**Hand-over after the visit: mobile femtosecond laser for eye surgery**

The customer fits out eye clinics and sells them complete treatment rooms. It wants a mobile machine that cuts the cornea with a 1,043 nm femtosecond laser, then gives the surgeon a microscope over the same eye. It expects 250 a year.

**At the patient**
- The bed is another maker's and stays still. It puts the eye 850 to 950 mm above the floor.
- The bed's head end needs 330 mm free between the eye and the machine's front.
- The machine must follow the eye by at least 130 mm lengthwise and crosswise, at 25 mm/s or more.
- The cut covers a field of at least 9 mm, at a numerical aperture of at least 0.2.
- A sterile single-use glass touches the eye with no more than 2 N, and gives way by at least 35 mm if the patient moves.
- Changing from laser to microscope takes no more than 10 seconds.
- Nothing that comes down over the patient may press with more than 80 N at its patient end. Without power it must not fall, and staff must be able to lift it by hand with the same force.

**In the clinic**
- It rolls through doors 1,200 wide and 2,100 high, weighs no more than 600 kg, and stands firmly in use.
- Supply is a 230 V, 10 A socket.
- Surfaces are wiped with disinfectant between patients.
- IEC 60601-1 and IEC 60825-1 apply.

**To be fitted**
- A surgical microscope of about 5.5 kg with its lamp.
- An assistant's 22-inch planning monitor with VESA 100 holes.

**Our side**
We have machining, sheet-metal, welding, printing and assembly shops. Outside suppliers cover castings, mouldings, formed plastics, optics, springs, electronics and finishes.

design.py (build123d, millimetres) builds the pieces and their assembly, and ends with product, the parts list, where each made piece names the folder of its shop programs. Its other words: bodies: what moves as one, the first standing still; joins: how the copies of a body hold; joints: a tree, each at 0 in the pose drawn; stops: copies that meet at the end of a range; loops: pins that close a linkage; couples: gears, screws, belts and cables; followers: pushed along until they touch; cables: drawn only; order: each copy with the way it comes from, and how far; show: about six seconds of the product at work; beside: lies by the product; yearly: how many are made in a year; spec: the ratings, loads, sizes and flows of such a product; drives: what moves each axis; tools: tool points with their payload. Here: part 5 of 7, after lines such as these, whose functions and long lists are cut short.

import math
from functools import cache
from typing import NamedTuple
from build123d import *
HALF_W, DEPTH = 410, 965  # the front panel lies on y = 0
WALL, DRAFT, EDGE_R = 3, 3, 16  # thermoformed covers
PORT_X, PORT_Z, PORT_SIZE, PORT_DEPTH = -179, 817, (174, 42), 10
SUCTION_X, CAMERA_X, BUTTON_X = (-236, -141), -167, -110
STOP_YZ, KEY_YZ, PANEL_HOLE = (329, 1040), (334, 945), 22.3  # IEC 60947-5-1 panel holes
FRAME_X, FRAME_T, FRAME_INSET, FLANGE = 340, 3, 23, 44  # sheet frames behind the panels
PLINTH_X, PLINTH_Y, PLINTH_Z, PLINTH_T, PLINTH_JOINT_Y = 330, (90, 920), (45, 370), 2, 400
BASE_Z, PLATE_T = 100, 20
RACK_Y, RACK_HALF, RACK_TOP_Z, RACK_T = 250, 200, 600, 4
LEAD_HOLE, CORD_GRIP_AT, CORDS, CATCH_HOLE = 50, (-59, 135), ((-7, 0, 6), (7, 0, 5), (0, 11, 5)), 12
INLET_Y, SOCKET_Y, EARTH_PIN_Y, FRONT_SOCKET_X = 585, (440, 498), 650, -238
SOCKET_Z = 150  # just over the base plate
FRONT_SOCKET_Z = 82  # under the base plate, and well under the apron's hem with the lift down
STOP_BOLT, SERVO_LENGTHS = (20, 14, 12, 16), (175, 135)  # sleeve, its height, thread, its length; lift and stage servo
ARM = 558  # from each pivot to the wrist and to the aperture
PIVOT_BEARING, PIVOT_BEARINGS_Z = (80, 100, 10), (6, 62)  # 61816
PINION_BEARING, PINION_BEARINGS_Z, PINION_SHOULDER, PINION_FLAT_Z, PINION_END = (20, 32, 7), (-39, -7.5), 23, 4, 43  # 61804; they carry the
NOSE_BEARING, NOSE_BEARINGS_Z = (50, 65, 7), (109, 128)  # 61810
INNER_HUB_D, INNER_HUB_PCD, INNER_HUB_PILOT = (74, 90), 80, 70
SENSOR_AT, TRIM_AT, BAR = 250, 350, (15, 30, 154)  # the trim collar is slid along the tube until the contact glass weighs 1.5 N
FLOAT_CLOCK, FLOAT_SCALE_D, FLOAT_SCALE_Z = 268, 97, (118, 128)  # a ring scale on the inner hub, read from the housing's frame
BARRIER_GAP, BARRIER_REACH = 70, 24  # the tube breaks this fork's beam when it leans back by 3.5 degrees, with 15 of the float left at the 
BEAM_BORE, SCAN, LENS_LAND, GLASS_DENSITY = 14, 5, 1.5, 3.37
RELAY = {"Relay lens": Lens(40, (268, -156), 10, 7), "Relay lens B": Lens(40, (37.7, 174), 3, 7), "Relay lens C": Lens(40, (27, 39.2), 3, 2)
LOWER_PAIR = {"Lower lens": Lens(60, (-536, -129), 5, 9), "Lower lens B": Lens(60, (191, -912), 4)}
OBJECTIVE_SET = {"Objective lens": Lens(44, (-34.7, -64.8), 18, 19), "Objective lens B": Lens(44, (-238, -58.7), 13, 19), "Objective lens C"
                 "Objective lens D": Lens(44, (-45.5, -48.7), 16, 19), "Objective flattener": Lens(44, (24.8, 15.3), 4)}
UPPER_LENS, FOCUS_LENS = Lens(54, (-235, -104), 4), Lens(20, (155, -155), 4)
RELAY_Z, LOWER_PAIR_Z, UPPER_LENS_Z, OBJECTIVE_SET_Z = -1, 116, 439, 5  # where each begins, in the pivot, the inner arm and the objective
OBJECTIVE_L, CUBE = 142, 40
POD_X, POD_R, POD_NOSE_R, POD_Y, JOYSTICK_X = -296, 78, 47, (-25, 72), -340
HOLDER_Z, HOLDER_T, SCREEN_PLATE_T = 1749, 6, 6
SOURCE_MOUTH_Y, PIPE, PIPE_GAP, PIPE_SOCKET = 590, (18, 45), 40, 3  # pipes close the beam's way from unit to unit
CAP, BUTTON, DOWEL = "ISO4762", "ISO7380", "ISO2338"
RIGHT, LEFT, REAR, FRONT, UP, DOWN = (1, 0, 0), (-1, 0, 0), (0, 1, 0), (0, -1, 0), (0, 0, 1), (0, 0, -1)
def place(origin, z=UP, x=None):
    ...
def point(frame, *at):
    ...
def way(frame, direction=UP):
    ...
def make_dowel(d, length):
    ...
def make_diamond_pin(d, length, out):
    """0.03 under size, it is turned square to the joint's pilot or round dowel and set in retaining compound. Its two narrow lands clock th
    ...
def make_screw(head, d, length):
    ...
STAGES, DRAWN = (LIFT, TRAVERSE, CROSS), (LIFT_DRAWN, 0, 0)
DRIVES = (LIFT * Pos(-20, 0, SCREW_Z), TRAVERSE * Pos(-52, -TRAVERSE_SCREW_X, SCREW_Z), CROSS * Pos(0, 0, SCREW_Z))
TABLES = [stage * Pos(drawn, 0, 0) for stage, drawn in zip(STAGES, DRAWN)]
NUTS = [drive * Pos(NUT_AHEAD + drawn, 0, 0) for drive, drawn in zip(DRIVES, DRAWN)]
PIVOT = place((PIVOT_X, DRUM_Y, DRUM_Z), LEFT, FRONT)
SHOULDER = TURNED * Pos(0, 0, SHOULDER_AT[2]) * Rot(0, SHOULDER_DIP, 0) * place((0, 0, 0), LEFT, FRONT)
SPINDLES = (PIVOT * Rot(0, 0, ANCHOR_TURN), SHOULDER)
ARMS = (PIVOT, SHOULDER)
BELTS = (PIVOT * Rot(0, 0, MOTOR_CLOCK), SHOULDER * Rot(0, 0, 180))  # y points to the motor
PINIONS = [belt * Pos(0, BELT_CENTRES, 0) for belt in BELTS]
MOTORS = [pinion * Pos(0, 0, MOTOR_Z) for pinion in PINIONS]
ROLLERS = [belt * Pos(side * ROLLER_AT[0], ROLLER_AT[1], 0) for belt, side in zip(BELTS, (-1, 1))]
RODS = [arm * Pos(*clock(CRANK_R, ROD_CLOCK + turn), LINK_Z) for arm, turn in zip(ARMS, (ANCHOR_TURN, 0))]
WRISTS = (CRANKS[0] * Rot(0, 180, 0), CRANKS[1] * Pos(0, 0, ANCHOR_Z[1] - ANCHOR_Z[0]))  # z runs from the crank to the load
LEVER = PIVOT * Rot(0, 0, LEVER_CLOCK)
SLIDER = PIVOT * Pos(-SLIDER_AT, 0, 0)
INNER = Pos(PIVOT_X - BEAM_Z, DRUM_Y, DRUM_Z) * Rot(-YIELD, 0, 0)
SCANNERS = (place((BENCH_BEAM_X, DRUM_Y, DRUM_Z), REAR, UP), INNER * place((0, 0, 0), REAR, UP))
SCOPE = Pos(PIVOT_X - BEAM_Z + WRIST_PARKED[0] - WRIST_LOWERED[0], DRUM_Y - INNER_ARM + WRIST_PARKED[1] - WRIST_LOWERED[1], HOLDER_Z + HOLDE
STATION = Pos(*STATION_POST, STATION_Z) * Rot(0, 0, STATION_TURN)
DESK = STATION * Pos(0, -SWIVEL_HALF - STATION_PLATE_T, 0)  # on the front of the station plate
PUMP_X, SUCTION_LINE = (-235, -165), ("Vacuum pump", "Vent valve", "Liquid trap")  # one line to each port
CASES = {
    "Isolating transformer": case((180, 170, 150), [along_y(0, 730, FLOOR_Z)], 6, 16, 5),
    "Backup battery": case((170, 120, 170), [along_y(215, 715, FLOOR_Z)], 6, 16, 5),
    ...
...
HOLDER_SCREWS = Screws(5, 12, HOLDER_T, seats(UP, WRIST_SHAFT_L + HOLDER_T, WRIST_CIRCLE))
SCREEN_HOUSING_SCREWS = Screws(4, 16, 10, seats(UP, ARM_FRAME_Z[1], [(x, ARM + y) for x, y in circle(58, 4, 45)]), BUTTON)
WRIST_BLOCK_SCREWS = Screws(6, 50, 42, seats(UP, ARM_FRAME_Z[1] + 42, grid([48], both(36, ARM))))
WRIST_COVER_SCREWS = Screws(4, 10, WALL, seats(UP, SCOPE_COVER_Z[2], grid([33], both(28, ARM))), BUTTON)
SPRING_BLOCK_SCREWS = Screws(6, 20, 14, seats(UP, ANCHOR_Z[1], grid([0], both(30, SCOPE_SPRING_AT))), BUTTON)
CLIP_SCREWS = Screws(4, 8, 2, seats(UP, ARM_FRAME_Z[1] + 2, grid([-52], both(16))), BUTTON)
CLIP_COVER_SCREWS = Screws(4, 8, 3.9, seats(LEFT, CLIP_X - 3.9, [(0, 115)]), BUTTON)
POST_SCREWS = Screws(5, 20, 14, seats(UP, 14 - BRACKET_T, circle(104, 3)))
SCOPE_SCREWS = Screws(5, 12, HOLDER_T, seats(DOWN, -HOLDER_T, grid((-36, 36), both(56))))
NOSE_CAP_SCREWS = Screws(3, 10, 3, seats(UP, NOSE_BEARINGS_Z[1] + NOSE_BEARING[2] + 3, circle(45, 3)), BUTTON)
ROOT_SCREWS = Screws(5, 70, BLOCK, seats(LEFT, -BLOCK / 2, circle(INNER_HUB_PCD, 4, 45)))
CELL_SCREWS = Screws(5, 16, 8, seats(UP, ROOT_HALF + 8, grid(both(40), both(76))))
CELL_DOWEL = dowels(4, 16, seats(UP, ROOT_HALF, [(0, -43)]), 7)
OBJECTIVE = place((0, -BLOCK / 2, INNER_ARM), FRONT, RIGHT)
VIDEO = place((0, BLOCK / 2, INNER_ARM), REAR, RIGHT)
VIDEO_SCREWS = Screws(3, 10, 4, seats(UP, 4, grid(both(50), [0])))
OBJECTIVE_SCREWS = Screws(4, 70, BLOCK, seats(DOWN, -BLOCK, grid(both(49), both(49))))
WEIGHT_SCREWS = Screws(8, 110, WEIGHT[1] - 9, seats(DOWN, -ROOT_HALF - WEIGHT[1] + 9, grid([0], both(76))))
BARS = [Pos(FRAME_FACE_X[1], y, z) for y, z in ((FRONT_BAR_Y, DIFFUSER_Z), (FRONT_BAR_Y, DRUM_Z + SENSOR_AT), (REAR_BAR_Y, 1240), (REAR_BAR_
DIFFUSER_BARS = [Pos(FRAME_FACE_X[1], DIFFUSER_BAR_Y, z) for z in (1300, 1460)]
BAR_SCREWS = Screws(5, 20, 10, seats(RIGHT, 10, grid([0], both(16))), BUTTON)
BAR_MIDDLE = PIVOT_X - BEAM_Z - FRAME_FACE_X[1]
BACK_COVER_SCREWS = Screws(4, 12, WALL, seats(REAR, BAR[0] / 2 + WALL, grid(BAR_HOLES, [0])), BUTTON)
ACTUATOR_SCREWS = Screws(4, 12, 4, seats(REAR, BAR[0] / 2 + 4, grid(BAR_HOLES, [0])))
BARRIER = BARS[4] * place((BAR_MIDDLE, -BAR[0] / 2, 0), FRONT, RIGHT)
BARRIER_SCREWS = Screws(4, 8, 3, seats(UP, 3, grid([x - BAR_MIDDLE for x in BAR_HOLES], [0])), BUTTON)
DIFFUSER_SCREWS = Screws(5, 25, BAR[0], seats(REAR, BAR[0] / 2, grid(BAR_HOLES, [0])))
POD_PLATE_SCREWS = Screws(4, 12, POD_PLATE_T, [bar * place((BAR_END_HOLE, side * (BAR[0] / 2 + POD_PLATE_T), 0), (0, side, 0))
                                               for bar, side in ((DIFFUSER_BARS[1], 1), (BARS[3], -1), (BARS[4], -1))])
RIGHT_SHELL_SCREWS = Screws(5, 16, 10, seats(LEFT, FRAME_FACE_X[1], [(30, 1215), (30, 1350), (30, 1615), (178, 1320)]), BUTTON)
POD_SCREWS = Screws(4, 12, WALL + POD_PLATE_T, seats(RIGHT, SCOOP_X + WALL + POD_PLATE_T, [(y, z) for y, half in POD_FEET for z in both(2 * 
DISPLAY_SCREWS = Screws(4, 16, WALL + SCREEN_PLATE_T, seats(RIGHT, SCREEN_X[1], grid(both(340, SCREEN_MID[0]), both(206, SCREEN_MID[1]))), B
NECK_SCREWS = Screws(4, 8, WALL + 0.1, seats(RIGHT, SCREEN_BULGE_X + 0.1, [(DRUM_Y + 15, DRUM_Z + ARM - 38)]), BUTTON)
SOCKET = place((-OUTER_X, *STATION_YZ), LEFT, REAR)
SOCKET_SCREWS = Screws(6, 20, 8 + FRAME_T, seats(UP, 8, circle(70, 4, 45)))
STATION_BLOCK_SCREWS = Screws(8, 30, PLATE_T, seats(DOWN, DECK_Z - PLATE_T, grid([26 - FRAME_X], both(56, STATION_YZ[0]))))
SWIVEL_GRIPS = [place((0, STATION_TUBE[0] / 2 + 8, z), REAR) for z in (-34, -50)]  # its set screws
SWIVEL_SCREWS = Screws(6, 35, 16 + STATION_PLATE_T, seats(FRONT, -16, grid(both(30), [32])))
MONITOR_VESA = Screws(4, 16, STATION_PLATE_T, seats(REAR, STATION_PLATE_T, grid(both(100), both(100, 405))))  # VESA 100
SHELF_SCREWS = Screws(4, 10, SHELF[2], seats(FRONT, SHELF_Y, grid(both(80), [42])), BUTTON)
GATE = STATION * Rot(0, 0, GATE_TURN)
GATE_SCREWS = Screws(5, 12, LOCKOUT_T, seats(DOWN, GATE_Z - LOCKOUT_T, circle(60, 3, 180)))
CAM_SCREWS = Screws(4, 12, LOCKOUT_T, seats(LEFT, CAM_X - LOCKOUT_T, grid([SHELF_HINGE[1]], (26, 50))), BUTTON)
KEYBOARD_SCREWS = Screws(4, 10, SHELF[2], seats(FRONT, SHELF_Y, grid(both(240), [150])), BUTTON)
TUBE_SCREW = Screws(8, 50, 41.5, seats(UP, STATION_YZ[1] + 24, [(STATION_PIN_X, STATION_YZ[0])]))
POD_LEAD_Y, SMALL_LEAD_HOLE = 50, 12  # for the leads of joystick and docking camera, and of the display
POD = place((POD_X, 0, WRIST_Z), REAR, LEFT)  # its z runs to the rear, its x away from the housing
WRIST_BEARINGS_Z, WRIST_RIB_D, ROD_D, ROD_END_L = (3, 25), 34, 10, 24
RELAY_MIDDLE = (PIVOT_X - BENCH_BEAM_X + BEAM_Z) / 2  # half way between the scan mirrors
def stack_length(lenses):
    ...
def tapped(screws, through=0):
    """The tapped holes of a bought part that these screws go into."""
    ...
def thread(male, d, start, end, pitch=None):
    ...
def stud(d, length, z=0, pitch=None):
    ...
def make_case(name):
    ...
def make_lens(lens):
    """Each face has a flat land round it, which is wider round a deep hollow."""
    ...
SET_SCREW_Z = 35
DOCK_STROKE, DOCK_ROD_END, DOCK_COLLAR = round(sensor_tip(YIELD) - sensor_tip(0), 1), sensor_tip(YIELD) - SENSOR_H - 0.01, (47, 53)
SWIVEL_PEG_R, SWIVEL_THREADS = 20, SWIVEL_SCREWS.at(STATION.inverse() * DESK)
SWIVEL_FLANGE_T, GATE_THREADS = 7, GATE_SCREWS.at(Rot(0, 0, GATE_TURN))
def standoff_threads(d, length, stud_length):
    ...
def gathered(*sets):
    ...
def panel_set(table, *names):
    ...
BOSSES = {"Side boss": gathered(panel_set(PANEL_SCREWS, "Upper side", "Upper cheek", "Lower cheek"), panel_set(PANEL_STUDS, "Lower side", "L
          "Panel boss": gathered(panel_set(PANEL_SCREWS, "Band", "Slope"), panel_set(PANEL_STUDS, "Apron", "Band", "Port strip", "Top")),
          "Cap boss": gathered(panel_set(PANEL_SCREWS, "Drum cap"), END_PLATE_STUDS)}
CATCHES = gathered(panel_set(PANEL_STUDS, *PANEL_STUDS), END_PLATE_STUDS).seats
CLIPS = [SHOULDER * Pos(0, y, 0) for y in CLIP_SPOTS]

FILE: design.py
PINION_BEARINGS = [pinion * Pos(0, 0, z) for pinion in PINIONS for z in PINION_BEARINGS_Z]
PINION_SHAFTS = [pinion * Rot(0, 0, 180) for pinion in PINIONS]
ROD_ENDS = [rod * Pos(0, y, 0) * Rot(0, 0, turn) for rod in RODS for y, turn in ((0, 0), (ARM, 180))]
WRIST_BEARINGS = [wrist * Pos(0, 0, z) for wrist in WRISTS for z in WRIST_BEARINGS_Z]
PIVOT_BEARINGS = [spindle * Pos(0, 0, z) for spindle in SPINDLES for z in PIVOT_BEARINGS_Z]
NOSE_BEARINGS = [PIVOT * Pos(0, 0, z) for z in NOSE_BEARINGS_Z]
PORT_PANEL = place((PORT_X, 0, PORT_Z), FRONT, RIGHT)
PORTS = [PORT_PANEL * Pos(x - PORT_X, 0, -PORT_DEPTH) for x in (*SUCTION_X, CAMERA_X, BUTTON_X)]
STOP_COLLAR = (44, 0.8)
STOP_BUTTON, KEY_SWITCH = (place((-HALF_W - out, *spot), LEFT, UP) for spot, out in ((STOP_YZ, STOP_COLLAR[1]), (KEY_YZ, 0)))
JOYSTICK = POD * Pos(POD_X - JOYSTICK_X, 0, POD_Y[1])
SOCKETS = [*[place((PLINTH_X, y, SOCKET_Z), RIGHT) for y in SOCKET_Y], place((FRONT_SOCKET_X, PLINTH_Y[0], FRONT_SOCKET_Z), FRONT)]
EARTH_PIN, PIN_LUG = place((PLINTH_X, EARTH_PIN_Y, SOCKET_Z), RIGHT), place((PLINTH_X - PLINTH_T, EARTH_PIN_Y, SOCKET_Z), LEFT, UP)
RING_NUTS = [device * Pos(0, 0, -wall) for device, wall in ((SOCKETS[0], PLINTH_T), (SOCKETS[1], PLINTH_T), (STOP_BUTTON, WALL + STOP_COLLAR[1]), (KEY_SWITCH, WALL), (JOYSTICK, 4), (SOCKETS[2], PLINTH_T))]
RELAY_HALVES = [PIVOT * Pos(0, 0, RELAY_MIDDLE) * Rot(turn, 0, 0) * Pos(0, 0, RELAY_Z - RELAY_MIDDLE) for turn in (0, 180)]
LENS_STACKS = [(RELAY, RELAY_HALVES), (LOWER_PAIR, [INNER * Pos(0, 0, LOWER_PAIR_Z)]), ({"Upper lens": UPPER_LENS}, [INNER * Pos(0, 0, UPPER_LENS_Z)]),
               (OBJECTIVE_SET, [INNER * OBJECTIVE * Pos(0, 0, OBJECTIVE_SET_Z)])]
LENSES = {name: lens for lenses, _ in LENS_STACKS for name, lens in lenses.items()}
LENS_PLACES = {name: [start * Pos(0, 0, stack_length(list(lenses.values())[:k])) for start in starts] for lenses, starts in LENS_STACKS for k, name in enumerate(lenses)}
TIP = INNER * OBJECTIVE * Pos(0, 0, OBJECTIVE_L)
YIELD_BUFFER = BARS[2] * place((BAR_MIDDLE, -BAR[0] / 2, 0), FRONT)
DOWELS = {"Bulkhead dowel": BULKHEAD_DOWELS.only(0, 1), "Gusset dowel": GUSSET_DOWELS.only(0, 1).at(*GUSSET_PLACES), "Bracket dowel": BRACKET_DOWELS.only(0, 1).at(SHOULDER)}
DIAMOND_PINS = {"Bulkhead pin": BULKHEAD_DOWELS.only(1, 2), "Gusset pin": GUSSET_DOWELS.only(1, 2).at(*GUSSET_PLACES), "Bracket pin": BRACKET_DOWELS.only(1, 2).at(SHOULDER),
                "Spindle pin": SPINDLE_DOWEL.at(*SPINDLES), "Anchor pin": ANCHOR_DOWEL.at(*SPINDLES), "Arm pin": gathered(ARM_DOWEL.at(*HUBS), CELL_DOWEL.at(INNER))}
LOCATORS = {**DOWELS, **DIAMOND_PINS}

# All screws of the stages, pivots and linkages go in with thread locker.
SCREWS = {
    "Column screw": COLUMN_SCREWS, "Cheek screw": and_left(CHEEK_SCREWS), "Deck screw": DECK_SCREWS, "Rack screw": RACK_SCREWS, "Plinth screw": PLINTH_SCREWS,
    "Inlet screw": INLET_SCREWS, "Earth screw": EARTH_SCREWS, "Floor case screw": case_screws("Earth bar", "Cord grip"), "Board screw": BOARD_SCREWS.at(BOARD),
    "Rail screw": STAGE_RAIL_SCREWS.at(*STAGES), "Carriage screw": STAGE_CARRIAGE_SCREWS.at(*TABLES), "Switch screw": SWITCH_SCREWS.at(*STAGES),
    "Housing screw": HOUSING_SCREWS.at(*DRIVES), "Support screw": SUPPORT_SCREWS.at(*DRIVES), "Servo screw": SERVO_SCREWS.at(*DRIVES),
    "Nut screw": NUT_SCREWS.at(*NUTS), "Nut block screw": NUT_BLOCK_SCREWS.at(*NUTS),
    "Heavy case screw": case_screws("Isolating transformer", "Backup battery", "Planning computer", "Laser source", "Laser driver"),
    "Rack case screw": case_screws("Motor drive", "Contactor", "Base terminals", "Power supply"),
    "Light case screw": case_screws("Attenuator", "Shutter", "Energy monitor", "Beam expander", "Steering mirrors", "Scan controller", *SUCTION_LINE, "Head terminals"),
    "Carrier screw": and_left(CARRIER_SCREWS), "Deck cover screw": DECK_COVER_SCREWS, "Side frame screw": and_left(SIDE_FRAME_SCREWS), "Fan screw": gathered(FAN_SCREWS, BASE_FAN_SCREWS),
    "Panel screw": panel_set(PANEL_SCREWS, *PANEL_SCREWS), "Hem screw": and_left(HEM_SCREWS), "Fin screw": and_left(FIN_SCREWS), "Filter screw": FILTER_SCREWS, "Clamp screw": CLAMP_SCREWS.at(*CLAMPS),
    "Rear screw": and_left(REAR_SCREWS), "End rib screw": END_RIB_SCREWS,
    "Upright screw": gathered(UPRIGHT_SCREWS, GUSSET_FEET.at(*GUSSET_PLACES)), "Bracket screw": BRACKET_SCREWS.at(SHOULDER), "Bench screw": BENCH_SCREWS,
    "Mount screw": MOUNT_SCREWS, "Scanner screw": SCANNER_SCREWS.at(*SCANNERS),
    "Drum screw": gathered(FRONT_SHELL_SCREWS, TOP_SHELL_SCREWS, FIXED_RING_SCREWS, ARM_RING_SCREWS),
    "Spindle screw": SPINDLE_SCREWS.at(*SPINDLES),
    "Long anchor screw": ANCHOR_SCREWS[0].at(SPINDLES[0]), "Short anchor screw": ANCHOR_SCREWS[1].at(SPINDLES[1]),
    "Long pulley screw": PULLEY_SCREWS[0].at(HUBS[0]), "Short pulley screw": PULLEY_SCREWS[1].at(HUBS[1]),
    "Arm frame screw": ARM_FRAME_SCREWS.at(*HUBS), "Motor screw": MOTOR_SCREWS.at(*MOTORS), "Reader screw": READER_SCREWS.at(*BELTS, FLOAT_READER), "Lock screw": LOCK_SCREWS.at(LEVER),
    "Roller screw": ROLLER_SCREWS.at(*ROLLERS), "Abutment screw": ABUTMENT_SCREWS.at(ABUTMENT), "Microswitch screw": MONITOR_SCREWS.at(SLIDER),
    "Link screw": LINK_SCREWS._replace(seats=[end * Pos(0, 0, 4.5) for end in ROD_ENDS]), "Crank screw": CRANK_SCREWS.at(*WRISTS),

    "Screen plate screw": CARRIER_PLATE_SCREWS.at(WRISTS[0]), "Holder screw": HOLDER_SCREWS.at(WRISTS[1]),
    "Screen housing screw": SCREEN_HOUSING_SCREWS.at(PIVOT), "Wrist block screw": WRIST_BLOCK_SCREWS.at(SHOULDER), "Wrist cover screw": WRIST_COVER_SCREWS.at(SHOULDER),
    "Spring block screw": SPRING_BLOCK_SCREWS.at(SHOULDER), "Clip screw": CLIP_SCREWS.at(*CLIPS), "Clip cover screw": CLIP_COVER_SCREWS.at(*CLIPS),
    "Shoulder cover screw": POST_SCREWS.at(SHOULDER), "Microscope screw": SCOPE_SCREWS.at(SCOPE),
    "Nose cap screw": NOSE_CAP_SCREWS.at(SPINDLES[0]), "Root screw": ROOT_SCREWS.at(INNER), "Cell screw": CELL_SCREWS.at(INNER), "Weight screw": WEIGHT_SCREWS.at(INNER),
    "Camera screw": VIDEO_SCREWS.at(INNER * VIDEO), "Objective screw": OBJECTIVE_SCREWS.at(INNER * OBJECTIVE),
    "Bar screw": BAR_SCREWS.at(*BARS, *DIFFUSER_BARS), "Back cover screw": BACK_COVER_SCREWS.at(*BARS[2:]), "Right shell screw": RIGHT_SHELL_SCREWS,
    "Actuator screw": ACTUATOR_SCREWS.at(BARS[1]), "Diffuser screw": DIFFUSER_SCREWS.at(*DIFFUSER_BARS), "Pod plate screw": POD_PLATE_SCREWS,
    "Barrier screw": BARRIER_SCREWS.at(BARRIER), "Pod screw": POD_SCREWS, "Display screw": DISPLAY_SCREWS, "Neck screw": NECK_SCREWS,
    "Socket screw": SOCKET_SCREWS.at(SOCKET), "Tube screw": TUBE_SCREW, "Swivel screw": SWIVEL_SCREWS.at(DESK), "Monitor screw": MONITOR_VESA.at(DESK),
    "Shelf screw": gathered(SHELF_SCREWS, KEYBOARD_SCREWS).at(DESK), "Station block screw": STATION_BLOCK_SCREWS, "Gate screw": GATE_SCREWS.at(GATE), "Cam screw": CAM_SCREWS.at(DESK),
}


def fitted(name):
    screws = SCREWS[name]
    return copies(make_screw(screws.head, screws.d, screws.length), screws.seats)


def doweled(name):
    pins = LOCATORS[name]
    return copies(make_dowel(pins.d, pins.length) if name in DOWELS else make_diamond_pin(pins.d, pins.length, pins.grip), [seat * Pos(0, 0, pins.grip - pins.length) for seat in pins.seats])


def copies(piece, places):
    return [where * piece for where in places]


def cased(name):
    return copies(make_case(name), CASES[name].places)


def glazed(name):
    return copies(make_lens(LENSES[name]), LENS_PLACES[name])


def behind_lenses(*names):
    return [where * Pos(0, 0, LENSES[name].edge) for name in names for where in LENS_PLACES[name]]


def in_stages(frames, spots):
    return [frame * Pos(*spot) for frame in frames for spot in spots]


# ================================================================ pieces: what they are made of, or what is bought
WHITE, GREY, BLACK = "#ecebe6 paint", "#a3a3a8 paint", "#1b1b1e paint"
ALUMINIUM, SHEET_ALUMINIUM, STEEL, SHEET_STEEL = "aluminium 6061-T6", "aluminium 5052-H32", "mild steel S235", "steel DC01"
PIECES = {}


def made(material, finish, *names, **more):
    for name in names:
        PIECES[name] = {"folder": name.lower().replace(" ", "_"), "material": material, "finish": finish, **more}


def bought(what, finish, material, grams, *names, **more):
    for name in names:
        PIECES[name] = {"bought": what, "finish": finish, "material": material, "grams": grams, **more}


made("ABS", WHITE, "Upper side right", "Upper side left", "Lower side right", "Lower side left", "Apron", "Lower rear", "Top", "Upper rear", "Port panel",
     "Drum cap right", "Drum cap left", "End plate", "Housing left", "Housing right", "Housing back", "Housing foot", "Aperture ring", "Screen back",
     "Scope cover left", "Scope cover right", "Hub cover", "Shoulder cover", "Shoulder apron")
made("ABS", GREY, "Upper cheek right", "Upper cheek left", "Lower cheek right", "Lower cheek left", "Band", "Slope", "Port strip", "Bezel")
made("ABS", "white plastic", "Panel boss", "Side boss", "Cap boss", "Hem block", "Fan duct")
made("acrylic", "#c4c2cf plastic", "Diffuser")
made("acrylic", "black plastic", "Pod window")
made("PA12", WHITE, "Pod")
made(SHEET_ALUMINIUM, WHITE, "Drum front", "Drum top", "Drum right", "Drum collar", "Drum left", "Shelf")
made(SHEET_ALUMINIUM, "aluminium", "Cover clip", "Scope channel", "Pod plate")
made(STEEL, BLACK, "Base plate", "Tower")
made(STEEL, WHITE, "Station tube", "Swivel gate", "Shelf cam")
made(STEEL, "zinc steel", "Counterweight", "Anchor", "Lever", "Crank", "Rack", "Carrier right", "Carrier left", "Side frame right", "Side frame left")
made(SHEET_ALUMINIUM, BLACK, "Plinth front", "Plinth rear")
made(SHEET_STEEL, BLACK, "Deck cover")
made("stainless steel 303", "stainless steel", "Spindle", "Pinion shaft", "Wrist shaft", "Rod", "Wrist shim", "Wrist sleeve", "Nose sleeve", "Rod spacer", "Eye spacer")
made(ALUMINIUM, "aluminium", "Column", "Lift plate", "Lift cheek", "Deck", "Saddle", "Head plate", "Screw housing", "Nut block", "Bulkhead", "Former", "End rib",
     "Shoulder bracket", "Gusset", "Hub", "Bearing spacer", "Wrist spacer", "Bearing cap", "Housing frame", "Tie bar", "Scope frame", "Spring block", "Screen housing", "Wrist block", "Abutment",
     "Bench", "Bench post", "Slider", "Screen plate", "Shell boss", "Shoulder boss", "Station block", "Diffuser bar", "Rib", "Fin", "Pinion housing")
made(ALUMINIUM, "black anodised aluminium", "Relay mount", "Relay spacer", "Nose cap", "Inner hub", "Root block", "Lower cell", "Beam tube", "Upper cell", "Head block",
     "Objective spacer", "Scanner mount", "Beam pipe", "Relay shim", "Lower spacer", "Objective shim")
made(ALUMINIUM, WHITE, "Objective", "Holder", "Station socket", "Station plate")
made("spring steel", "steel", "Watch spring")
made("FR4", "green plastic", "Safety board")

bought("twin-wheel stem castor 75, M16, 300 kg", "dark grey plastic", "steel", 850, "Castor", threads=stud(16, 19))
bought("levelling foot 60, M16 x 110, with hexagon and locking patch", "blackened steel", "steel", 350, "Foot", threads=stud(16, PLATE_T))
for name, what, finish, grams in (
        ("Isolating transformer", "medical isolating transformer 230 V 2000 VA with thermal fuse", "dark grey paint", 24000),
        ("Backup battery", "backup battery unit 24 V 18 Ah with charger and fuse", "black plastic", 11500),
        ("Planning computer", "industrial computer 24 V 150 W", "dark grey paint", 7500),
        ("Earth bar", "brass earth bar, six terminals", "brass", 160),
        ("Cord grip", "split cable entry plate with strain relief, 6, 5 and 5", "black plastic", 40),
        ("Motor drive", "servo drive 48 V 10 A with safe torque off, brake output and brake chopper", "blue paint", 450),
        ("Contactor", "safety contactor 24 V coil, 2 x 40 A DC, with mirror contact", "grey plastic", 420),
        ("Base terminals", "terminal box with keyed plugs and a fuse for each branch, 48 V 40 A", "grey plastic", 260),
        ("Head terminals", "terminal box with keyed plugs, three feeds, branch fuses, network node, relay output for the lock and stepper driver with safe torque off, 48 V 32 A a feed", "grey plastic", 300),
        ("Power supply", "medical power supply 1000 W with fuse, set to 24 V or 48 V", "aluminium", 1600),
        ("Laser source", "femtosecond laser source 1043 nm 2 MHz, 24 V 150 W", "black anodised aluminium", 21000),
        ("Attenuator", "acousto-optic attenuator 24 V", "black anodised aluminium", 220),
        ("Shutter", "laser safety shutter 24 V with beam dump, normally closed, two channels", "black anodised aluminium", 240),
        ("Energy monitor", "pick-off pulse energy monitor 24 V", "black anodised aluminium", 150),
        ("Steering mirrors", "beam steering unit with two adjustable, lockable mirrors", "black anodised aluminium", 450),
        ("Scan controller", "scan controller with scanner amplifiers 24 V 100 W", "aluminium", 1900),
        ("Laser driver", "laser diode driver and cooler 24 V 250 W", "dark grey paint", 9500),
        ("Vacuum pump", "diaphragm vacuum pump 24 V 10 W with pressure sensor", "grey plastic", 480),
        ("Vent valve", "3/2 solenoid valve 24 V 2 W with pressure sensor, vents its outlet without current", "black plastic", 70),
        ("Liquid trap", "liquid trap 20 ml with hydrophobic filter", "white plastic", 45)):
    bought(what, finish, "aluminium", grams, name)
bought("beam expander with voice-coil focus motor, 24 V", "black anodised aluminium", "aluminium", 1100, "Beam expander")
bought("beam expander with voice-coil focus motor, 24 V", "clear", "glass", 6, "Focus lens")
bought("IEC 60320 C14 inlet with filter, switch and two fuses, 250 V 10 A", "black plastic", "PA6", 90, "Inlet")
bought("circular socket M22, 12 pins", "chrome", "brass", 40, "Socket", threads=stud(22, 18, pitch=1.5))
bought("ring nut M22 x 1.5", "chrome", "brass", 12, "Ring nut", threads=[thread(False, 22, (0, 0, 0), (0, 0, -6), 1.5)])
bought("ring nut M12 x 1", "chrome", "brass", 4, "Port nut", threads=[thread(False, 12, (0, 0, 0), (0, 0, -4), 1)])
bought("emergency stop button 22 mm, two NC contacts", "#d23a1c plastic", "PA6", 60, "Stop button", threads=stud(22, 14, pitch=1.5))
bought("emergency stop collar 44, for a 22 mm button", "#e8c31c plastic", "PA6", 1, "Stop collar")
bought("key switch 22 mm with its key", "black plastic", "PA6", 70, "Key switch", threads=stud(22, 14, pitch=1.5))
bought("three-axis Hall joystick 22 mm with button, 5 V", "black plastic", "PA6", 110, "Joystick", threads=stud(22, 14, pitch=1.5))
PIECES["Insert"] = {"bought": "INSERT M4x8"}
bought("luer bulkhead port M12", "dark grey plastic", "PA6", 12, "Suction port", threads=stud(12, 12, pitch=1))
bought("positioning camera M12, 5 V", "black plastic", "aluminium", 15, "Side camera", threads=stud(12, 12, pitch=1))
bought("push button M12, 24 V", "#c9c9cc plastic", "PA6", 10, "Push button", threads=stud(12, 12, pitch=1))
bought("equipotential pin DIN 42801, M12", "chrome", "brass", 25, "Earth pin", threads=stud(12, 12, pitch=1))
bought("docking camera 18 x 20 with infrared distance sensor, 5 V", "black plastic", "aluminium", 12, "Docking camera")
bought("ultrasonic distance sensor M12, 24 V", "black plastic", "PA6", 12, "Ranger", threads=stud(12, HOLDER_T - 0.5))
bought("air filter cassette G3, 560 x 170 x 10", "grey plastic", "PP", 220, "Filter", threads=tapped(FILTER_SCREWS))
bought("cable clamp, split, for two flat cables 30 x 5 on edge and two of 6", "black plastic", "PA6", 25, "Clamp")
bought("cable clamp, split, for two flat cables 30 x 5 lying and two of 6", "black plastic", "PA6", 25, "Side clamp")
bought("snap-in hole plug 80, for a 3 mm wall", "#ecebe6 plastic", "PA6", 12, "Shoulder plug")
bought("fan 120 x 25 with finger guards, 24 V 4 W", "black plastic", "PA6", 160, "Fan")
bought("hexagon standoff M3 x 10, male-female", "chrome", "brass", 2, "Board standoff", threads=standoff_threads(3, BOARD_LIFT, 6))
bought("hexagon standoff M4 x 25, male-female", "chrome", "brass", 6, "Neck standoff", threads=standoff_threads(4, 25, 6))
bought("hexagon standoff M5 x 20, male-female", "zinc steel", "steel", 8, "Rear standoff", threads=standoff_threads(5, 20, 8))
bought("profile rail guide 25 x 460", "steel", "steel", 1480, "Rail")
bought("profile rail guide 25 x 460", "dark grey paint", "steel", 510, "Carriage", threads=tapped(CARRIAGE_SCREWS))
bought("stop bolt M12, 10.9, with polyurethane sleeve 20 x 14", "black rubber", "steel", 34, "Stage buffer", threads=stud(*STOP_BOLT[2:]))
bought("stop bolt M8, 10.9, with polyurethane sleeve 15 x 12", "black rubber", "steel", 14, "Arm buffer", threads=stud(8, 9))
bought("rubber buffer 15 x 20, M4", "black rubber", "rubber", 10, "Yield buffer", threads=stud(4, 8))
bought("two-piece clamp collar 65 x 93 x 19", "blackened steel", "steel", 500, "Trim collar")
bought("spring pin ISO 8752, 3.5 x 16", "blackened steel", "steel", 0.8, "Crank pin")
bought("spring pin ISO 8752, 3.5 x 5", "blackened steel", "steel", 0.3, "Roll pin")
bought("eccentric belt tension roller 50 x 27, for M8", "aluminium", "aluminium", 170, "Roller")
bought("inductive limit switch 24 V", "orange plastic", "PA6", 20, "Limit switch")
bought("flanged ball screw support unit 12, with two 60 degree thrust bearings, 11.6 kN", "blackened steel", "steel", 340, "Support unit")
bought("precision lock nut M12 x 1", "steel", "steel", 18, "Lock nut", threads=[thread(False, 12, (0, 0, -17.05), (0, 0, -26), 1)])
bought("ball screw 16 x 5 with flanged nut", "steel", "steel", 390, "Ball screw", threads=[thread(True, 12, (0, 0, -17), (0, 0, -27), 1)])
bought("ball screw 16 x 5 with flanged nut", "steel", "steel", 190, "Ball nut")
bought("ball screw 16 x 5 with flanged nut", "brass", "bronze", 45, "Safety nut")  # runs free under the lift's ball nut, and carries the head if the balls fail
bought("clamp coupling 30, D-bores 8 and 10, 12 N m", "aluminium", "aluminium", 50, "Coupling")
for what, grams, name in (("servo motor NEMA 23, 48 V 200 W with encoder, 1.3 N m spring brake and 8:1 planetary gear", 2300, "Lift servo"), ("servo motor NEMA 23, 48 V 130 W with encoder and 1.3 N m spring brake", 1450, "Stage servo")):
    bought(what, "black paint", "aluminium", grams, name)
    bought(what, "steel", "steel", 21, name + " shaft")
for what, grams, name in (("ball bearing 61816-2RS", 75, "Pivot"), ("ball bearing 61805-2RS", 11, "Wrist"), ("ball bearing 61810, open", 26, "Nose"), ("ball bearing 61804-2RS", 9, "Pinion")):
    bought(what, "steel", "steel", grams, name + " inner ring", name + " outer ring")
bought("planetary gear motor 62, 48 V 60 W, 100:1, keyed shaft 12 x 28, with encoder and 0.4 N m spring brake", "black paint", "steel", 1900, "Arm motor", threads=tapped(MOTOR_SCREWS))
bought("planetary gear motor 62, 48 V 60 W, 100:1, keyed shaft 12 x 28, with encoder and 0.4 N m spring brake", "steel", "steel", 45, "Arm motor shaft")
bought("timing pulley AT5, 96 teeth, bored and tapped", "aluminium", "aluminium", 520, "Big pulley", threads=tapped(PULLEY_SCREWS[1]))
# Without current the motor's brake holds the clutch, and at 4 to 1 the clutch holds a whole arm whose spring has failed.
# It presses down, or resists a lifting hand, with under 65 N, and takes the laser arm out of park against 415 N of gas spring, which gives 310 with its friction.
bought("timing pulley AT5, 24 teeth, on a wrap-spring slip clutch set to 14 N m lifting and 6.5 N m lowering", "steel", "steel", 190, "Clutch pulley", threads=[thread(False, 4, (9, 0, SET_SCREW_Z), (21, 0, SET_SCREW_Z))])
PIECES.update({name: {"bought": f"CLINCH M{d}"} for name, d in (("Inlet clinch nut", 3), ("Small clinch nut", 4), ("Clinch nut", 5))})
bought("ring terminal M4 with tooth washer", "chrome", "brass", 2, "Earth lug")
bought("ring terminal M12 with tooth washer", "chrome", "brass", 4, "Pin lug")
bought("ball stud 7, M5 x 12", "zinc steel", "steel", 4, "Ball stud", threads=stud(5, 12, -FRAME_T))
bought("rubber bush for a 7 ball stud, 80 N to pull", "black rubber", "rubber", 1, "Catch bush")
for name, hole, t in (("Rack grommet", LEAD_HOLE, RACK_T), ("Frame grommet", LEAD_HOLE, FRAME_T), ("Head grommet", LEAD_HOLE, PLATE_T), ("Small grommet", SMALL_LEAD_HOLE, SCREEN_PLATE_T)):
    bought(f"rubber grommet for a {hole} mm hole, {t} mm panel", "black rubber", "rubber", round(hole * (t + 4) / 110, 1), name)
PIECES["Rod nut"] = {"bought": "ISO4032 M6"}
PIECES["Swivel set screw"] = {"bought": "ISO4026 M6x8"}
PIECES["Set screw"] = {"bought": "ISO4026 M4x12"}
bought("timing belt 25 AT5 x 750, endless, with steel cords", "black rubber", "rubber", 62, "Belt")
bought("magnetic ring scale 146 x 156", "dark grey plastic", "steel", 110, "Scale ring")
bought("absolute encoder head 5 V", "black plastic", "aluminium", 45, "Reader")
bought(f"magnetic ring scale {INNER_HUB_D[1]} x {FLOAT_SCALE_D}", "dark grey plastic", "steel", 70, "Float scale")
bought("absolute encoder head 5 V, on its post", "black plastic", "aluminium", 70, "Float reader")
bought(f"fork light barrier {BARRIER_GAP}, 24 V, opens when dark", "black plastic", "aluminium", 35, "Float barrier")
bought("solenoid lock 24 V 6 W with diode, sprung to engage, with two contacts that close when its plunger is in", "zinc steel", "steel", 140, "Lock")
bought("microswitch 24 V 1 A", "black plastic", "PA6", 3, "Microswitch")
bought("one-axis tilt switch 24 V 0.5 A in a lead junction, closed within 10 degrees of park", "black plastic", "PA6", 25, "Tilt switch")
bought("shoulder screw ISO 7379, 8 x 30, M6", "blackened steel", "steel", 20, "Slider pin", threads=stud(6, 11))
bought("shoulder screw 10 x 16, M8 x 9", "blackened steel", "steel", 23, "Eye pin", threads=stud(8, 9))
for what, grams, name in (("gas spring 8/18, stroke 250, 250 N, rising to 345 when pushed in, with eyes", 250, "Laser"), ("gas spring 10/22, stroke 150, 540 N, with eyes 408 apart when out", 260, "Scope")):
    bought(what, "black paint", "steel", grams, name + " spring tube")
    bought(what, "chrome", "steel", 120, name + " spring rod")
bought("nylon liner tube 8 x 5", "white plastic", "PA6", 2, "Wrist liner")
bought("rod end M6, male", "zinc steel", "steel", 22, "Rod end", threads=[thread(True, 6, (0, 14, 0), (0, ROD_END_L + 12, 0))])
bought("rod end M6, male", "steel", "steel", 5, "Rod end ball")
bought("galvanometer scanner motor with mirror, 24 V", "black anodised aluminium", "steel", 170, "Scanner")
bought("galvanometer scanner motor with mirror, 24 V", "chrome", "glass", 4, "Scan mirror")
for name, lens in LENSES.items():
    bought(f"lens of N-SF6, {lens.d} across, radii {lens.radii[0]} and {lens.radii[1]}, coated for 1043 nm", "clear", "glass", round(make_lens(lens).volume * GLASS_DENSITY / 1000), name)
bought("dichroic splitter cube 40", "clear", "glass", 160, "Splitter cube")
bought("video microscope camera with fixation light, 5 V", "black anodised aluminium", "aluminium", 70, "Video camera")
bought("contact glass with suction groove and silicone lip, single use, on its steel ring", "#16161a plastic", "PC", 4, "Contact glass")
bought("contact glass with suction groove and silicone lip, single use, on its steel ring", "steel", "steel", 3, "Contact glass ring")
bought("contact glass with suction groove and silicone lip, single use, on its steel ring", "black rubber", "silicone", 0.1, "Suction lip")
# Pulling the glass off, with about 4 N, puts 9 N more on the force sensor; a harder pull on the objective lands on the sensor's own stop.
bought("ferrite ring magnet 30 x 21 x 3", "dark grey plastic", "magnet", 5, "Holding magnet")
bought("button force sensor 20 N, M4, with a built-in overload stop to 200 N", "stainless steel", "stainless steel", 25, "Force sensor", threads=stud(4, 8))
bought("stepper linear actuator 36, stroke 20, 24 V 5 W, 50 N, self-locking, with encoder", "black paint", "steel", 210, "Actuator")
bought("stepper linear actuator 36, stroke 20, 24 V 5 W, 50 N, self-locking, with encoder", "steel", "steel", 25, "Actuator rod",
       threads=[thread(False, 4, (0, 0, DOCK_ROD_END), (0, 0, DOCK_ROD_END - 10))])
bought("LED strip 24 V 4 W", "white plastic", "aluminium", 14, "Light strip")
bought("open-frame touch display 17 inch, 24 V 20 W", "#0c0d10 plastic", "glass", 1900, "Display", threads=tapped(DISPLAY_SCREWS))
bought("touch monitor 22 inch, 24 V 35 W, VESA 100", "#0c0d10 plastic", "ABS", 4800, "Monitor", threads=tapped(MONITOR_VESA))
bought("friction swivel with stops, for a 35 tube", WHITE, "aluminium", 220, "Swivel base",
       threads=[thread(False, 6, point(grip, 0, 0, -0.5), point(grip, 0, 0, -7.9)) for grip in SWIVEL_GRIPS] + tapped(GATE_THREADS, SWIVEL_FLANGE_T))
bought("friction swivel with stops, for a 35 tube", WHITE, "aluminium", 280, "Swivel head", threads=tapped(SWIVEL_THREADS))
bought("sealed keyboard, 5 V", "black plastic", "ABS", 520, "Keyboard", threads=tapped(KEYBOARD_SCREWS))
bought("torque hinge 8 N m with stops", WHITE, "zinc", 420, "Hinge base")
bought("torque hinge 8 N m with stops", WHITE, "zinc", 160, "Hinge leaf", threads=tapped(SHELF_SCREWS) + tapped(CAM_SCREWS))
bought("surgical microscope with LED light, 24 V 20 W", WHITE, "aluminium", 4600, "Microscope", threads=tapped(SCOPE_SCREWS))
bought("surgical microscope with LED light, 24 V 20 W", "black plastic", "aluminium", 150, "Eyepiece")
bought("surgical microscope with LED light, 24 V 20 W", "black plastic", "ABS", 20, "Knob")
bought("surgical microscope with LED light, 24 V 20 W", "black plastic", "ABS", 5, "Small knob")
bought("slit lamp 24 V 5 W", WHITE, "aluminium", 420, "Slit lamp", threads=[thread(True, 8, (0, 0, 0), (0, 0, HOLDER_T - 0.5))])
bought("slit lamp 24 V 5 W", "black plastic", "ABS", 20, "Lamp knob")
bought("foot console, 24 V", "#d9d9d6 plastic", "ABS", 2400, "Console")
bought("foot console, 24 V", "black rubber", "ABS", 50, "Tread", "Console stick", "Console knob")
bought("hooded laser foot switch, two channels", "#b4b2ae paint", "aluminium", 900, "Pedal hood")
bought("hooded laser foot switch, two channels", "black plastic", "ABS", 300, "Pedal")
PIECES.update({name: {"bought": f"{screws.head} M{screws.d}x{screws.length}"} for name, screws in SCREWS.items()})
PIECES.update({name: {"bought": f"{DOWEL} {pins.d}x{pins.length}"} for name, pins in DOWELS.items()})
for name, pins in DIAMOND_PINS.items():
    bought(f"diamond locating pin {pins.d} e7 x {pins.length}, hardened", "steel", "steel", round(pins.d ** 2 * pins.length / 200, 1), name)


# ================================================================ order of assembly; each step names the body that its copies join
BODIES, JOINS = {"base": []}, []


def some(*entries):
    """Copies by name: "Deck" is Deck-1, and ("Rail", 3, 4) is Rail-3 to Rail-4."""
    entries = [(entry, 1) if isinstance(entry, str) else entry for entry in entries]
    return [f"{name}-{k}" for name, *span in entries for k in range(span[0], span[-1] + 1)]


def rounded(vector):
    return [round(v, 5) + 0.0 for v in vector]


def put(direction, travel, body, *entries, **with_it):
    """with_it: the moving parts of the same bought unit, by their bodies."""
    step = []
    for owner, listed in ((body, entries), *((name.replace("_", " "), [entry]) for name, entry in with_it.items())):
        BODIES.setdefault(owner, []).extend(some(*listed))
        step += some(*listed)
    return [{"put": step, "from": rounded(direction), "travel": travel}]


def group(name, direction, travel, *steps):
    """Built on the bench, then fitted as one."""
    steps = [step for listed in steps for step in listed]
    steps[0] = {"put": steps[0]["put"]} if "put" in steps[0] else steps[0]
    return [{"group": name, "steps": steps}, {"put": ["@" + name], "from": rounded(direction), "travel": travel}]


def by_way_of(steps, *moves):
    """The last of these steps, along several moves from its place outward."""
    return [*steps[:-1], {"put": steps[-1]["put"], "path": [rounded(move) for move in moves]}]


def screw_in(body, name, first=1, last=None, then=None):
    """then: gives, for a seat, the moves that lead on from its hole to the open; each such screw is a step of its own."""
    screws, steps, by_way = SCREWS[name], [], {}
    for k in range(first, (last or len(screws.seats)) + 1):
        seat = screws.seats[k - 1]
        if then:
            steps += led(body, (name, k), Vector(way(seat)) * (screws.length + 3), *then(seat))
        else:
            by_way.setdefault(tuple(rounded(way(seat))), []).append((name, k))
    return steps + [step for direction, entries in by_way.items() for step in put(direction, screws.length + 3, body, *entries)]


def led(body, entry, *moves):
    return by_way_of(put(UP, 0, body, entry), *moves)


def inward_then(*moves):
    """Inward, past the frame's flanges, then on to an open side."""
    def way_out(seat):
        x = point(seat, 0, 0, 19)[0]
        return [(math.copysign(277, x) - x, 0, 0), *moves]
    return way_out


def join(kind, first, *others):
    JOINS.extend([some(first)[0], other, kind] for other in some(*others))
    return []


def back(direction):
    return tuple(-v for v in direction)


def nth(k, name, count=1):
    """The copies that belong to the stage or pivot k."""
    return name, k * count + 1, (k + 1) * count


def stage(k, fixed, moving, plate, *on_plate):
    """Rails on the fixed plate; the moving plate comes with its whole drive."""
    out, ahead, spindle = way(STAGES[k]), way(STAGES[k], RIGHT), ("lift", "traverse", "cross")[k] + " screw"
    servo, shaft = (("Lift servo", 1), ("Lift servo shaft", 1)) if k == 0 else (("Stage servo", k), ("Stage servo shaft", k))
    rotor, behind = spindle.replace(" ", "_"), back(ahead)
    rails = [*put(out, 30, fixed, nth(k, "Rail", 2)), *screw_in(fixed, *nth(k, "Rail screw", 16)),
             *put(ahead, 480, moving, ("Carriage", 4 * k + 1, 4 * k + 2)), *put(ahead, 260, moving, ("Carriage", 4 * k + 3, 4 * k + 4)),
             *put(out, 40, fixed, nth(k, "Stage buffer", 4), nth(k, "Limit switch", 2)), *screw_in(fixed, *nth(k, "Switch screw", 2))]
    drive = [*put(UP, 0, moving, plate), *put(behind, 20, moving, nth(k, "Nut block")), *screw_in(moving, *nth(k, "Nut block screw", 2)),
             *put(behind, 215, moving, nth(k, "Ball nut"), *["Safety nut"] * (k == 0), **{rotor: nth(k, "Ball screw")}), *screw_in(moving, *nth(k, "Nut screw", 4)),
             *group(spindle + " housing", behind, 70, put(UP, 0, fixed, nth(k, "Screw housing")), put(ahead, 30, fixed, nth(k, "Support unit")), screw_in(fixed, *nth(k, "Support screw", 4))),
             *put(behind, 70, spindle, nth(k, "Lock nut")), *put(behind, 60, spindle, nth(k, "Coupling")), *put(behind, 50, fixed, servo, **{rotor: shaft}),
             *screw_in(fixed, *nth(k, "Servo screw", 4), then=lambda seat: [Vector(out) * math.copysign(50, (seat.position - DRIVES[k].position).dot(Vector(out)))]),
             *join("clamp", nth(k, "Coupling"), nth(k, "Ball screw"), shaft)]
    table = [*group(plate, out, 70, drive, *on_plate), *screw_in(moving, *nth(k, "Carriage screw", 16)), *screw_in(fixed, *nth(k, "Housing screw", 4))]
    return rails, table


def numbered(name, places, wanted):
    """The copies of a piece that stand at these places."""
    return [(name, k) for k, where in enumerate(places, 1) if any((where.position - seat.position).length < 0.01 for seat in wanted)]


def on_side(table, side, *names):
    """side: 1 is the right, -1 the left, 0 both."""
    return [seat for name in names if name in table for seat in and_left(table[name]).seats if side * seat.position.X >= 0]


def bonded(name, body, direction, *entries):
    return [*put(direction, 30, body, *entries), *join("glue", name, *entries)]


def cover(name, side, body, direction, *more, travel=90, then=None):
    """A cover gets its bosses and studs on the bench, is pushed home, and is screwed from inside."""
    kind = name.removesuffix(" right").removesuffix(" left")
    screws, studs = on_side(PANEL_SCREWS, side, kind), END_PLATE_STUDS.seats if name == "End plate" else on_side(PANEL_STUDS, side, kind)
    bosses, inward = [entry for boss_name, listed in BOSSES.items() for entry in numbered(boss_name, listed.seats, screws + studs)], way((screws + studs)[0])
    JOINS.extend([f"Ball stud-{k}", f"Catch bush-{k}", "snap"] for _, k in numbered("Ball stud", CATCHES, studs))
    fitted_studs = put(inward, 20, body, *numbered("Ball stud", CATCHES, studs)) if studs else []
    numbers = [k for _, k in numbered("Panel screw", SCREWS["Panel screw"].seats, screws)]
    return [*group(name, direction, travel, put(UP, 0, body, name), bonded(name, body, inward, *bosses), fitted_studs, *more),
            *(screw_in(body, "Panel screw", numbers[0], numbers[-1], then) if screws else [])]


def bushes(frame, body, studs):
    return set_in("glue", frame, body, way(studs[0]), *numbered("Catch bush", CATCHES, studs))


def clamp(k, body):
    return [*put(way(CLAMPS[k]), 40, body, "Side clamp" if k == 1 else ("Clamp", max(k, 1))), *screw_in(body, *nth(k, "Clamp screw", 2))]


def dowel_in(piece, body, name, first, last=None):
    return set_in("press" if name in DOWELS else "glue", piece, body, way(LOCATORS[name].seats[first - 1]), (name, first, last or first), travel=LOCATORS[name].length)


def set_in(kind, sheet, body, direction, *entries, travel=8):
    return [*put(direction, travel, body, *entries), *join(kind, sheet, *entries)]


def carrier(k):
    name, inward, side = ("Carrier right", "Carrier left")[k], (LEFT, RIGHT)[k], (1, -1)[k]
    return group(name, back(inward), 60, put(UP, 0, "lift", name), set_in("press", name, "lift", DOWN, ("Clinch nut", 14 - 3 * k, 16 - 3 * k)),
                 set_in("press", name, "lift", FRONT, ("Clinch nut", 5 * k + 1, 5 * k + 2)),
                 bushes(name, "lift", on_side(PANEL_STUDS, side, "Lower side", "Lower cheek")), bushes(name, "lift", on_side(PANEL_STUDS, side, "Apron", "Band")),
                 [*set_in("press", name, "lift", LEFT, ("Small clinch nut", 13, 14)), *clamp(1, "lift")] if k else [])


def head_side(k):
    name, side = ("Side frame right", "Side frame left")[k], (1, -1)[k]
    return [*put(UP, 0, "head", name), *set_in("press", name, "head", FRONT, ("Clinch nut", 5 * k + 3, 5 * k + 5)),
            *bushes(name, "head", on_side(PANEL_STUDS, side, "Port strip")), *bushes(name, "head", on_side(PANEL_STUDS, side, "Top"))]


def in_line(k, name, number=1, **with_it):
    """A pipe, and the unit of the beam's line that is slid on it."""
    onto = ((0, -PIPE_GAP / 2, 0), (0, 0, 400))
    return [*led("head", nth(k, "Beam pipe"), *onto), *by_way_of(put(UP, 0, "head", (name, number), **with_it), *onto)]


def bearing(direction, name, k, inner, outer):
    return put(direction, 30, inner, (name + " inner ring", k), **{outer.replace(" ", "_"): (name + " outer ring", k)})


def through_the_drum(clear_by):
    """Clear of the shoulder's bracket, and along it through the drum's open front."""
    return lambda seat: [Vector(way(seat)) * clear_by, Vector(way(SHOULDER, RIGHT)) * 300]


def arm_drive(k, pinion):
    out = way(ARMS[k])
    return [*group(pinion + " housing", back(out), 70, put(UP, 0, "head", nth(k, "Pinion housing")), bearing(back(out), "Pinion", 2 * k + 1, pinion, "head"),
                   bearing(out, "Pinion", 2 * k + 2, pinion, "head"), join("glue", nth(k, "Pinion housing"), nth(k, "Pinion outer ring", 2)), put(back(out), 90, pinion, nth(k, "Pinion shaft"))),
            *put(back(out), 35, "head", nth(k, "Arm motor"), **{pinion.replace(" ", "_"): nth(k, "Arm motor shaft")}), *screw_in("head", *nth(k, "Motor screw", 4), then=through_the_drum(3) if k else None),
            *put(out, 45, pinion, nth(k, "Clutch pulley")), *put(way(PINIONS[k], RIGHT), 20, pinion, nth(k, "Set screw")),
            *put(out, 40, "head", nth(k, "Reader")), *screw_in("head", *nth(k, "Reader screw", 2))]


ROLLER_WAYS = ([(-100, 0, 0)], [Vector(way(SHOULDER, FRONT)) * 45, Vector(way(SHOULDER, RIGHT)) * 300])  # the microscope arm's is reached through the drum's open front


def pivot(k, arm):
    out, length = way(ARMS[k]), ("Long", "Short")[k]
    BODIES["head"].extend(some(nth(k, "Belt")))
    return [*group(arm + " spindle", out, 110, put(UP, 0, "head", nth(k, "Spindle")), dowel_in(nth(k, "Spindle"), "head", "Spindle pin", k + 1),
                   dowel_in(nth(k, "Spindle"), "head", "Anchor pin", k + 1)), *screw_in("head", *nth(k, "Spindle screw", 6)),
            # The belt is hooked over the clutch pulley while its loop is free; the big pulley, which has no flange, then slides into it.
            {"put": some(nth(k, "Belt")), "in_place": "wound"},
            *group(arm + " hub", out, 110, put(UP, 0, arm, nth(k, "Hub")), put(out, 60, arm, nth(k, "Scale ring")), join("glue", nth(k, "Hub"), nth(k, "Scale ring")),
                   put(back(out), 30, arm, nth(k, "Big pulley")), put(out, 60, arm, "Lever") if k == 0 else [], screw_in(arm, length + " pulley screw"),
                   bearing(back(out), "Pivot", 2 * k + 1, "head", arm), put(out, 70, "head", nth(k, "Bearing spacer")), bearing(out, "Pivot", 2 * k + 2, "head", arm),
                   join("glue", nth(k, "Hub"), nth(k, "Pivot outer ring", 2)), dowel_in(nth(k, "Hub"), arm, "Arm pin", k + 1)),
            # The roller goes in beside the slack belt, and is turned until that pulls 370 N.
            *led("head", nth(k, "Roller"), Vector(out) * 46, *ROLLER_WAYS[k]),
            *led("head", nth(k, "Roller screw"), Vector(out) * 60, *ROLLER_WAYS[k]), *put(out, 30, "head", nth(k, "Bearing cap"))]


def wrist(k, arm, load):
    out = way(WRISTS[k])
    return [*put(out, 40, arm, nth(k, "Wrist spacer")), *join("glue", ("Screen housing", "Wrist block")[k], nth(k, "Wrist spacer")),
            *bearing(back(out), "Wrist", 2 * k + 1, load, arm), *put(out, 40, load, nth(k, "Wrist sleeve")), *bearing(out, "Wrist", 2 * k + 2, load, arm), *put(out, 50, load, nth(k, "Wrist shaft")),
            *put(back(out), 20, load, nth(k, "Wrist shim")), *put(back(out), 30, load, nth(k, "Crank")), *screw_in(load, *nth(k, "Crank screw", 3)),
            *put(back(out), 20, load, nth(k, "Crank pin", 3)), *join("press", nth(k, "Crank"), nth(k, "Crank pin", 3)),
            *put(out, 70, load, nth(k, "Wrist liner")), *join("glue", nth(k, "Wrist shaft"), nth(k, "Wrist liner"))]

def rod_end(number, direction, rod, ball_on):
    return group(f"rod end {number}", direction, 20, put(UP, 0, rod, ("Rod end", number), **{ball_on: ("Rod end ball", number)}), put(back(direction), 22, rod, ("Rod nut", number)))


def levelling_rod(k, load, rod):
    out, along = way(ARMS[k]), way(ARMS[k], REAR)
    return [*put(out, 30, "head", ("Rod spacer", 2 * k + 1)), *put(out, 30, load, ("Rod spacer", 2 * k + 2)),
            *group(rod, out, 60, put(UP, 0, rod, nth(k, "Rod")), rod_end(2 * k + 1, back(along), rod, "head"), rod_end(2 * k + 2, along, rod, load)),
            *screw_in("head", "Link screw", 2 * k + 1, 2 * k + 1), *screw_in(load, "Link screw", 2 * k + 2, 2 * k + 2)]


def gas_spring(k, name, tube_on, rod_on):
    out, tube, rod = way(ARMS[k]), name.lower() + " spring tube", name.lower() + "_spring_rod"
    return [*put(out, 50, tube_on, ("Eye spacer", 2 * k + 1)), *put(out, 30, rod_on, ("Eye spacer", 2 * k + 2)),
            *by_way_of(put(UP, 0, tube, name + " spring tube", **{rod: name + " spring rod"}), *([Vector(out) * 70] if k == 0 else [Vector(out) * 7.5, Vector(ALONG) * 700])),
            *put(out, 50, tube_on, ("Eye pin", 2 * k + 1)), *put(out, 40, rod_on, ("Eye pin", 2 * k + 2))]


OUT, ALONG, TUBE_UP, BEAM_OUT = way(SHOULDER), way(SHOULDER, REAR), way(INNER), way(TIP)
STATION_FRONT = way(STATION, FRONT)
RELAY_ORDER = (("Relay flattener", 0), ("Relay shim", 0), ("Relay lens C", 0), ("Relay spacer", 2), ("Relay lens B", 0), ("Relay spacer", 0), ("Relay lens", 0))
OBJECTIVE_ORDER = ("Objective flattener", ("Objective spacer", 3), "Objective lens D", "Objective shim", "Objective lens C", ("Objective spacer", 2), "Objective lens B",
                   "Objective spacer", "Objective lens")
LIFT_RAILS, LIFT_TABLE = stage(0, "base", "lift", "Lift plate")
TRAVERSE_RAILS, TRAVERSE_TABLE = stage(1, "lift", "saddle", "Saddle", clamp(3, "saddle"), clamp(4, "saddle"))
CROSS_RAILS, CROSS_TABLE = stage(2, "saddle", "head", "Head plate",
                                 *[dowel_in("Head plate", "head", name + kind, 1, count) for name, count in (("Bulkhead", 1), ("Gusset", 2)) for kind in (" dowel", " pin")],
                                 clamp(5, "head"), put(UP, 40, "head", "Bulkhead", "Former", ("Gusset", 1, 2)), screw_in("head", "Upright screw"),
                                 set_in("snap", "Head plate", "head", UP, "Head grommet"))
ORDER = [
    {"put": ["Base plate-1"]}, *put(DOWN, 40, "base", ("Castor", 1, 4), ("Foot", 1, 4)),
    *put(UP, 30, "base", ("Tower", 1, 2)), *join("weld", "Base plate", ("Tower", 1, 2)), *put(FRONT, 40, "base", "Column"), *screw_in("base", "Column screw"),
    *put(REAR, 320, "base", "Isolating transformer"), *put(UP, 200, "base", "Backup battery"), *screw_in("base", "Heavy case screw", 1, 8),
    *put(UP, 30, "base", "Earth bar", "Cord grip", ("Fan", 3)), *screw_in("base", "Floor case screw"), *screw_in("base", "Fan screw", 9, 12),
    *LIFT_RAILS, *LIFT_TABLE,
    *put(UP, 420, "base", "Planning computer"), *screw_in("base", "Heavy case screw", 9, 12),
    *group("rack", UP, 500, put(UP, 0, "base", "Rack"), set_in("snap", "Rack", "base", FRONT, ("Rack grommet", 1, 2)), put(FRONT, 10, "base", "Earth lug"), screw_in("base", "Earth screw", 1, 1),
           put(FRONT, 30, "base", ("Motor drive", 1, 5), "Contactor", "Base terminals", ("Board standoff", 1, 6)), put(REAR, 80, "base", ("Power supply", 1, 2)),
           screw_in("base", "Rack case screw"), put(FRONT, 100, "base", "Safety board"), screw_in("base", "Board screw"), clamp(0, "base")), *screw_in("base", "Rack screw"),
    *group("front plinth", FRONT, 340, put(UP, 0, "base", "Plinth front"), set_in("press", "Plinth front", "base", RIGHT, ("Small clinch nut", 11)),
           put(LEFT, 10, "base", ("Earth lug", 2)), screw_in("base", "Earth screw", 2, 2), put(FRONT, 30, "base", ("Socket", 3)), put(REAR, 30, "base", ("Ring nut", 6))),
    *group("rear plinth", REAR, 540, put(UP, 0, "base", "Plinth rear"), set_in("press", "Plinth rear", "base", RIGHT, ("Small clinch nut", 12)),
           put(LEFT, 10, "base", ("Earth lug", 3)), screw_in("base", "Earth screw", 3, 3), set_in("press", "Plinth rear", "base", LEFT, ("Inlet clinch nut", 1, 2)),
           put(RIGHT, 50, "base", "Inlet", ("Socket", 1, 2), "Earth pin"), screw_in("base", "Inlet screw"), put(LEFT, 30, "base", "Pin lug"), put(LEFT, 30, "base", ("Ring nut", 1, 2), ("Port nut", 5))),
    *screw_in("base", "Plinth screw"),
    *put(UP, 400, "lift", ("Lift cheek", 1, 2)), *screw_in("lift", "Cheek screw"), *put(UP, 40, "lift", "Deck"), *screw_in("lift", "Deck screw"),
    *put(UP, 30, "lift", "Station block"), *screw_in("lift", "Station block screw"), *clamp(2, "lift"),
    *TRAVERSE_RAILS, *TRAVERSE_TABLE, *CROSS_RAILS,
    *carrier(0), *carrier(1), *screw_in("lift", "Carrier screw"),
    *put(UP, 60, "lift", "Deck cover"), *screw_in("lift", "Deck cover screw"),
    *CROSS_TABLE,

    *put(UP, 420, "head", ("Bench post", 1, 3)), *put(UP, 420, "head", "Bench"), *screw_in("head", "Bench screw"),
    *put(UP, 400, "head", "Laser source", "Laser driver", "Scan controller", *[(name, 1, 2) for name in SUCTION_LINE], "Head terminals"), *put(UP, 400, "head", ("Heavy case screw", 13, 20)),
    *in_line(0, "Attenuator"), *in_line(1, "Energy monitor"), *in_line(2, "Shutter"), *in_line(3, "Energy monitor", 2), *in_line(4, "Beam expander", focus="Focus lens"),
    *in_line(5, "Steering mirrors"), *screw_in("head", "Light case screw"),

    *arm_drive(0, "laser pinion"), *put(LEFT, 40, "head", "Lock", "Microswitch"), *screw_in("head", "Lock screw"), *screw_in("head", "Microswitch screw"),
    *pivot(0, "laser arm"), *put(LEFT, 50, "head", "Slider"), *put(LEFT, 60, "head", ("Slider pin", 1, 2)),
    *put(REAR, 60, "head", "Watch spring"), *put(REAR, 80, "head", "Abutment"), *screw_in("head", "Abutment screw"), *gas_spring(0, "Laser", "head", "laser arm"),
    *group("housing frame", LEFT, 120, put(UP, 0, "laser arm", "Housing frame"), put(RIGHT, 40, "laser arm", "Screen housing"), screw_in("laser arm", "Screen housing screw"),
           wrist(0, "laser arm", "screen"), put(LEFT, 40, "laser arm", ("Arm buffer", 1, 2), ("Tie bar", 1, 5), ("Diffuser bar", 1, 2), "Light strip"), join("glue", "Housing frame", "Light strip"),
           screw_in("laser arm", "Bar screw"), put(FRONT, 20, "laser arm", "Yield buffer"),
           put(REAR, 30, "laser arm", "Actuator", dock="Actuator rod"), screw_in("laser arm", "Actuator screw"), put(REAR, 12, "dock", "Force sensor")),
    *screw_in("laser arm", "Arm frame screw", 1, 6), *put(LEFT, 200, "head", "Anchor"),
    *group("right shell", RIGHT, 50, put(UP, 0, "laser arm", "Housing right"), bonded("Housing right", "laser arm", LEFT, ("Shell boss", 1, 4))), *put(LEFT, 200, "laser arm", ("Right shell screw", 1, 4)),
    *group("relay", LEFT, 300, put(UP, 0, "head", "Relay mount"),
           *[put(direction, 85, "head", (name, k + more)) for k, direction in ((1, RIGHT), (2, LEFT)) for name, more in RELAY_ORDER],
           join("glue", "Relay mount", *[(name, 1, 2) for name in RELAY])),
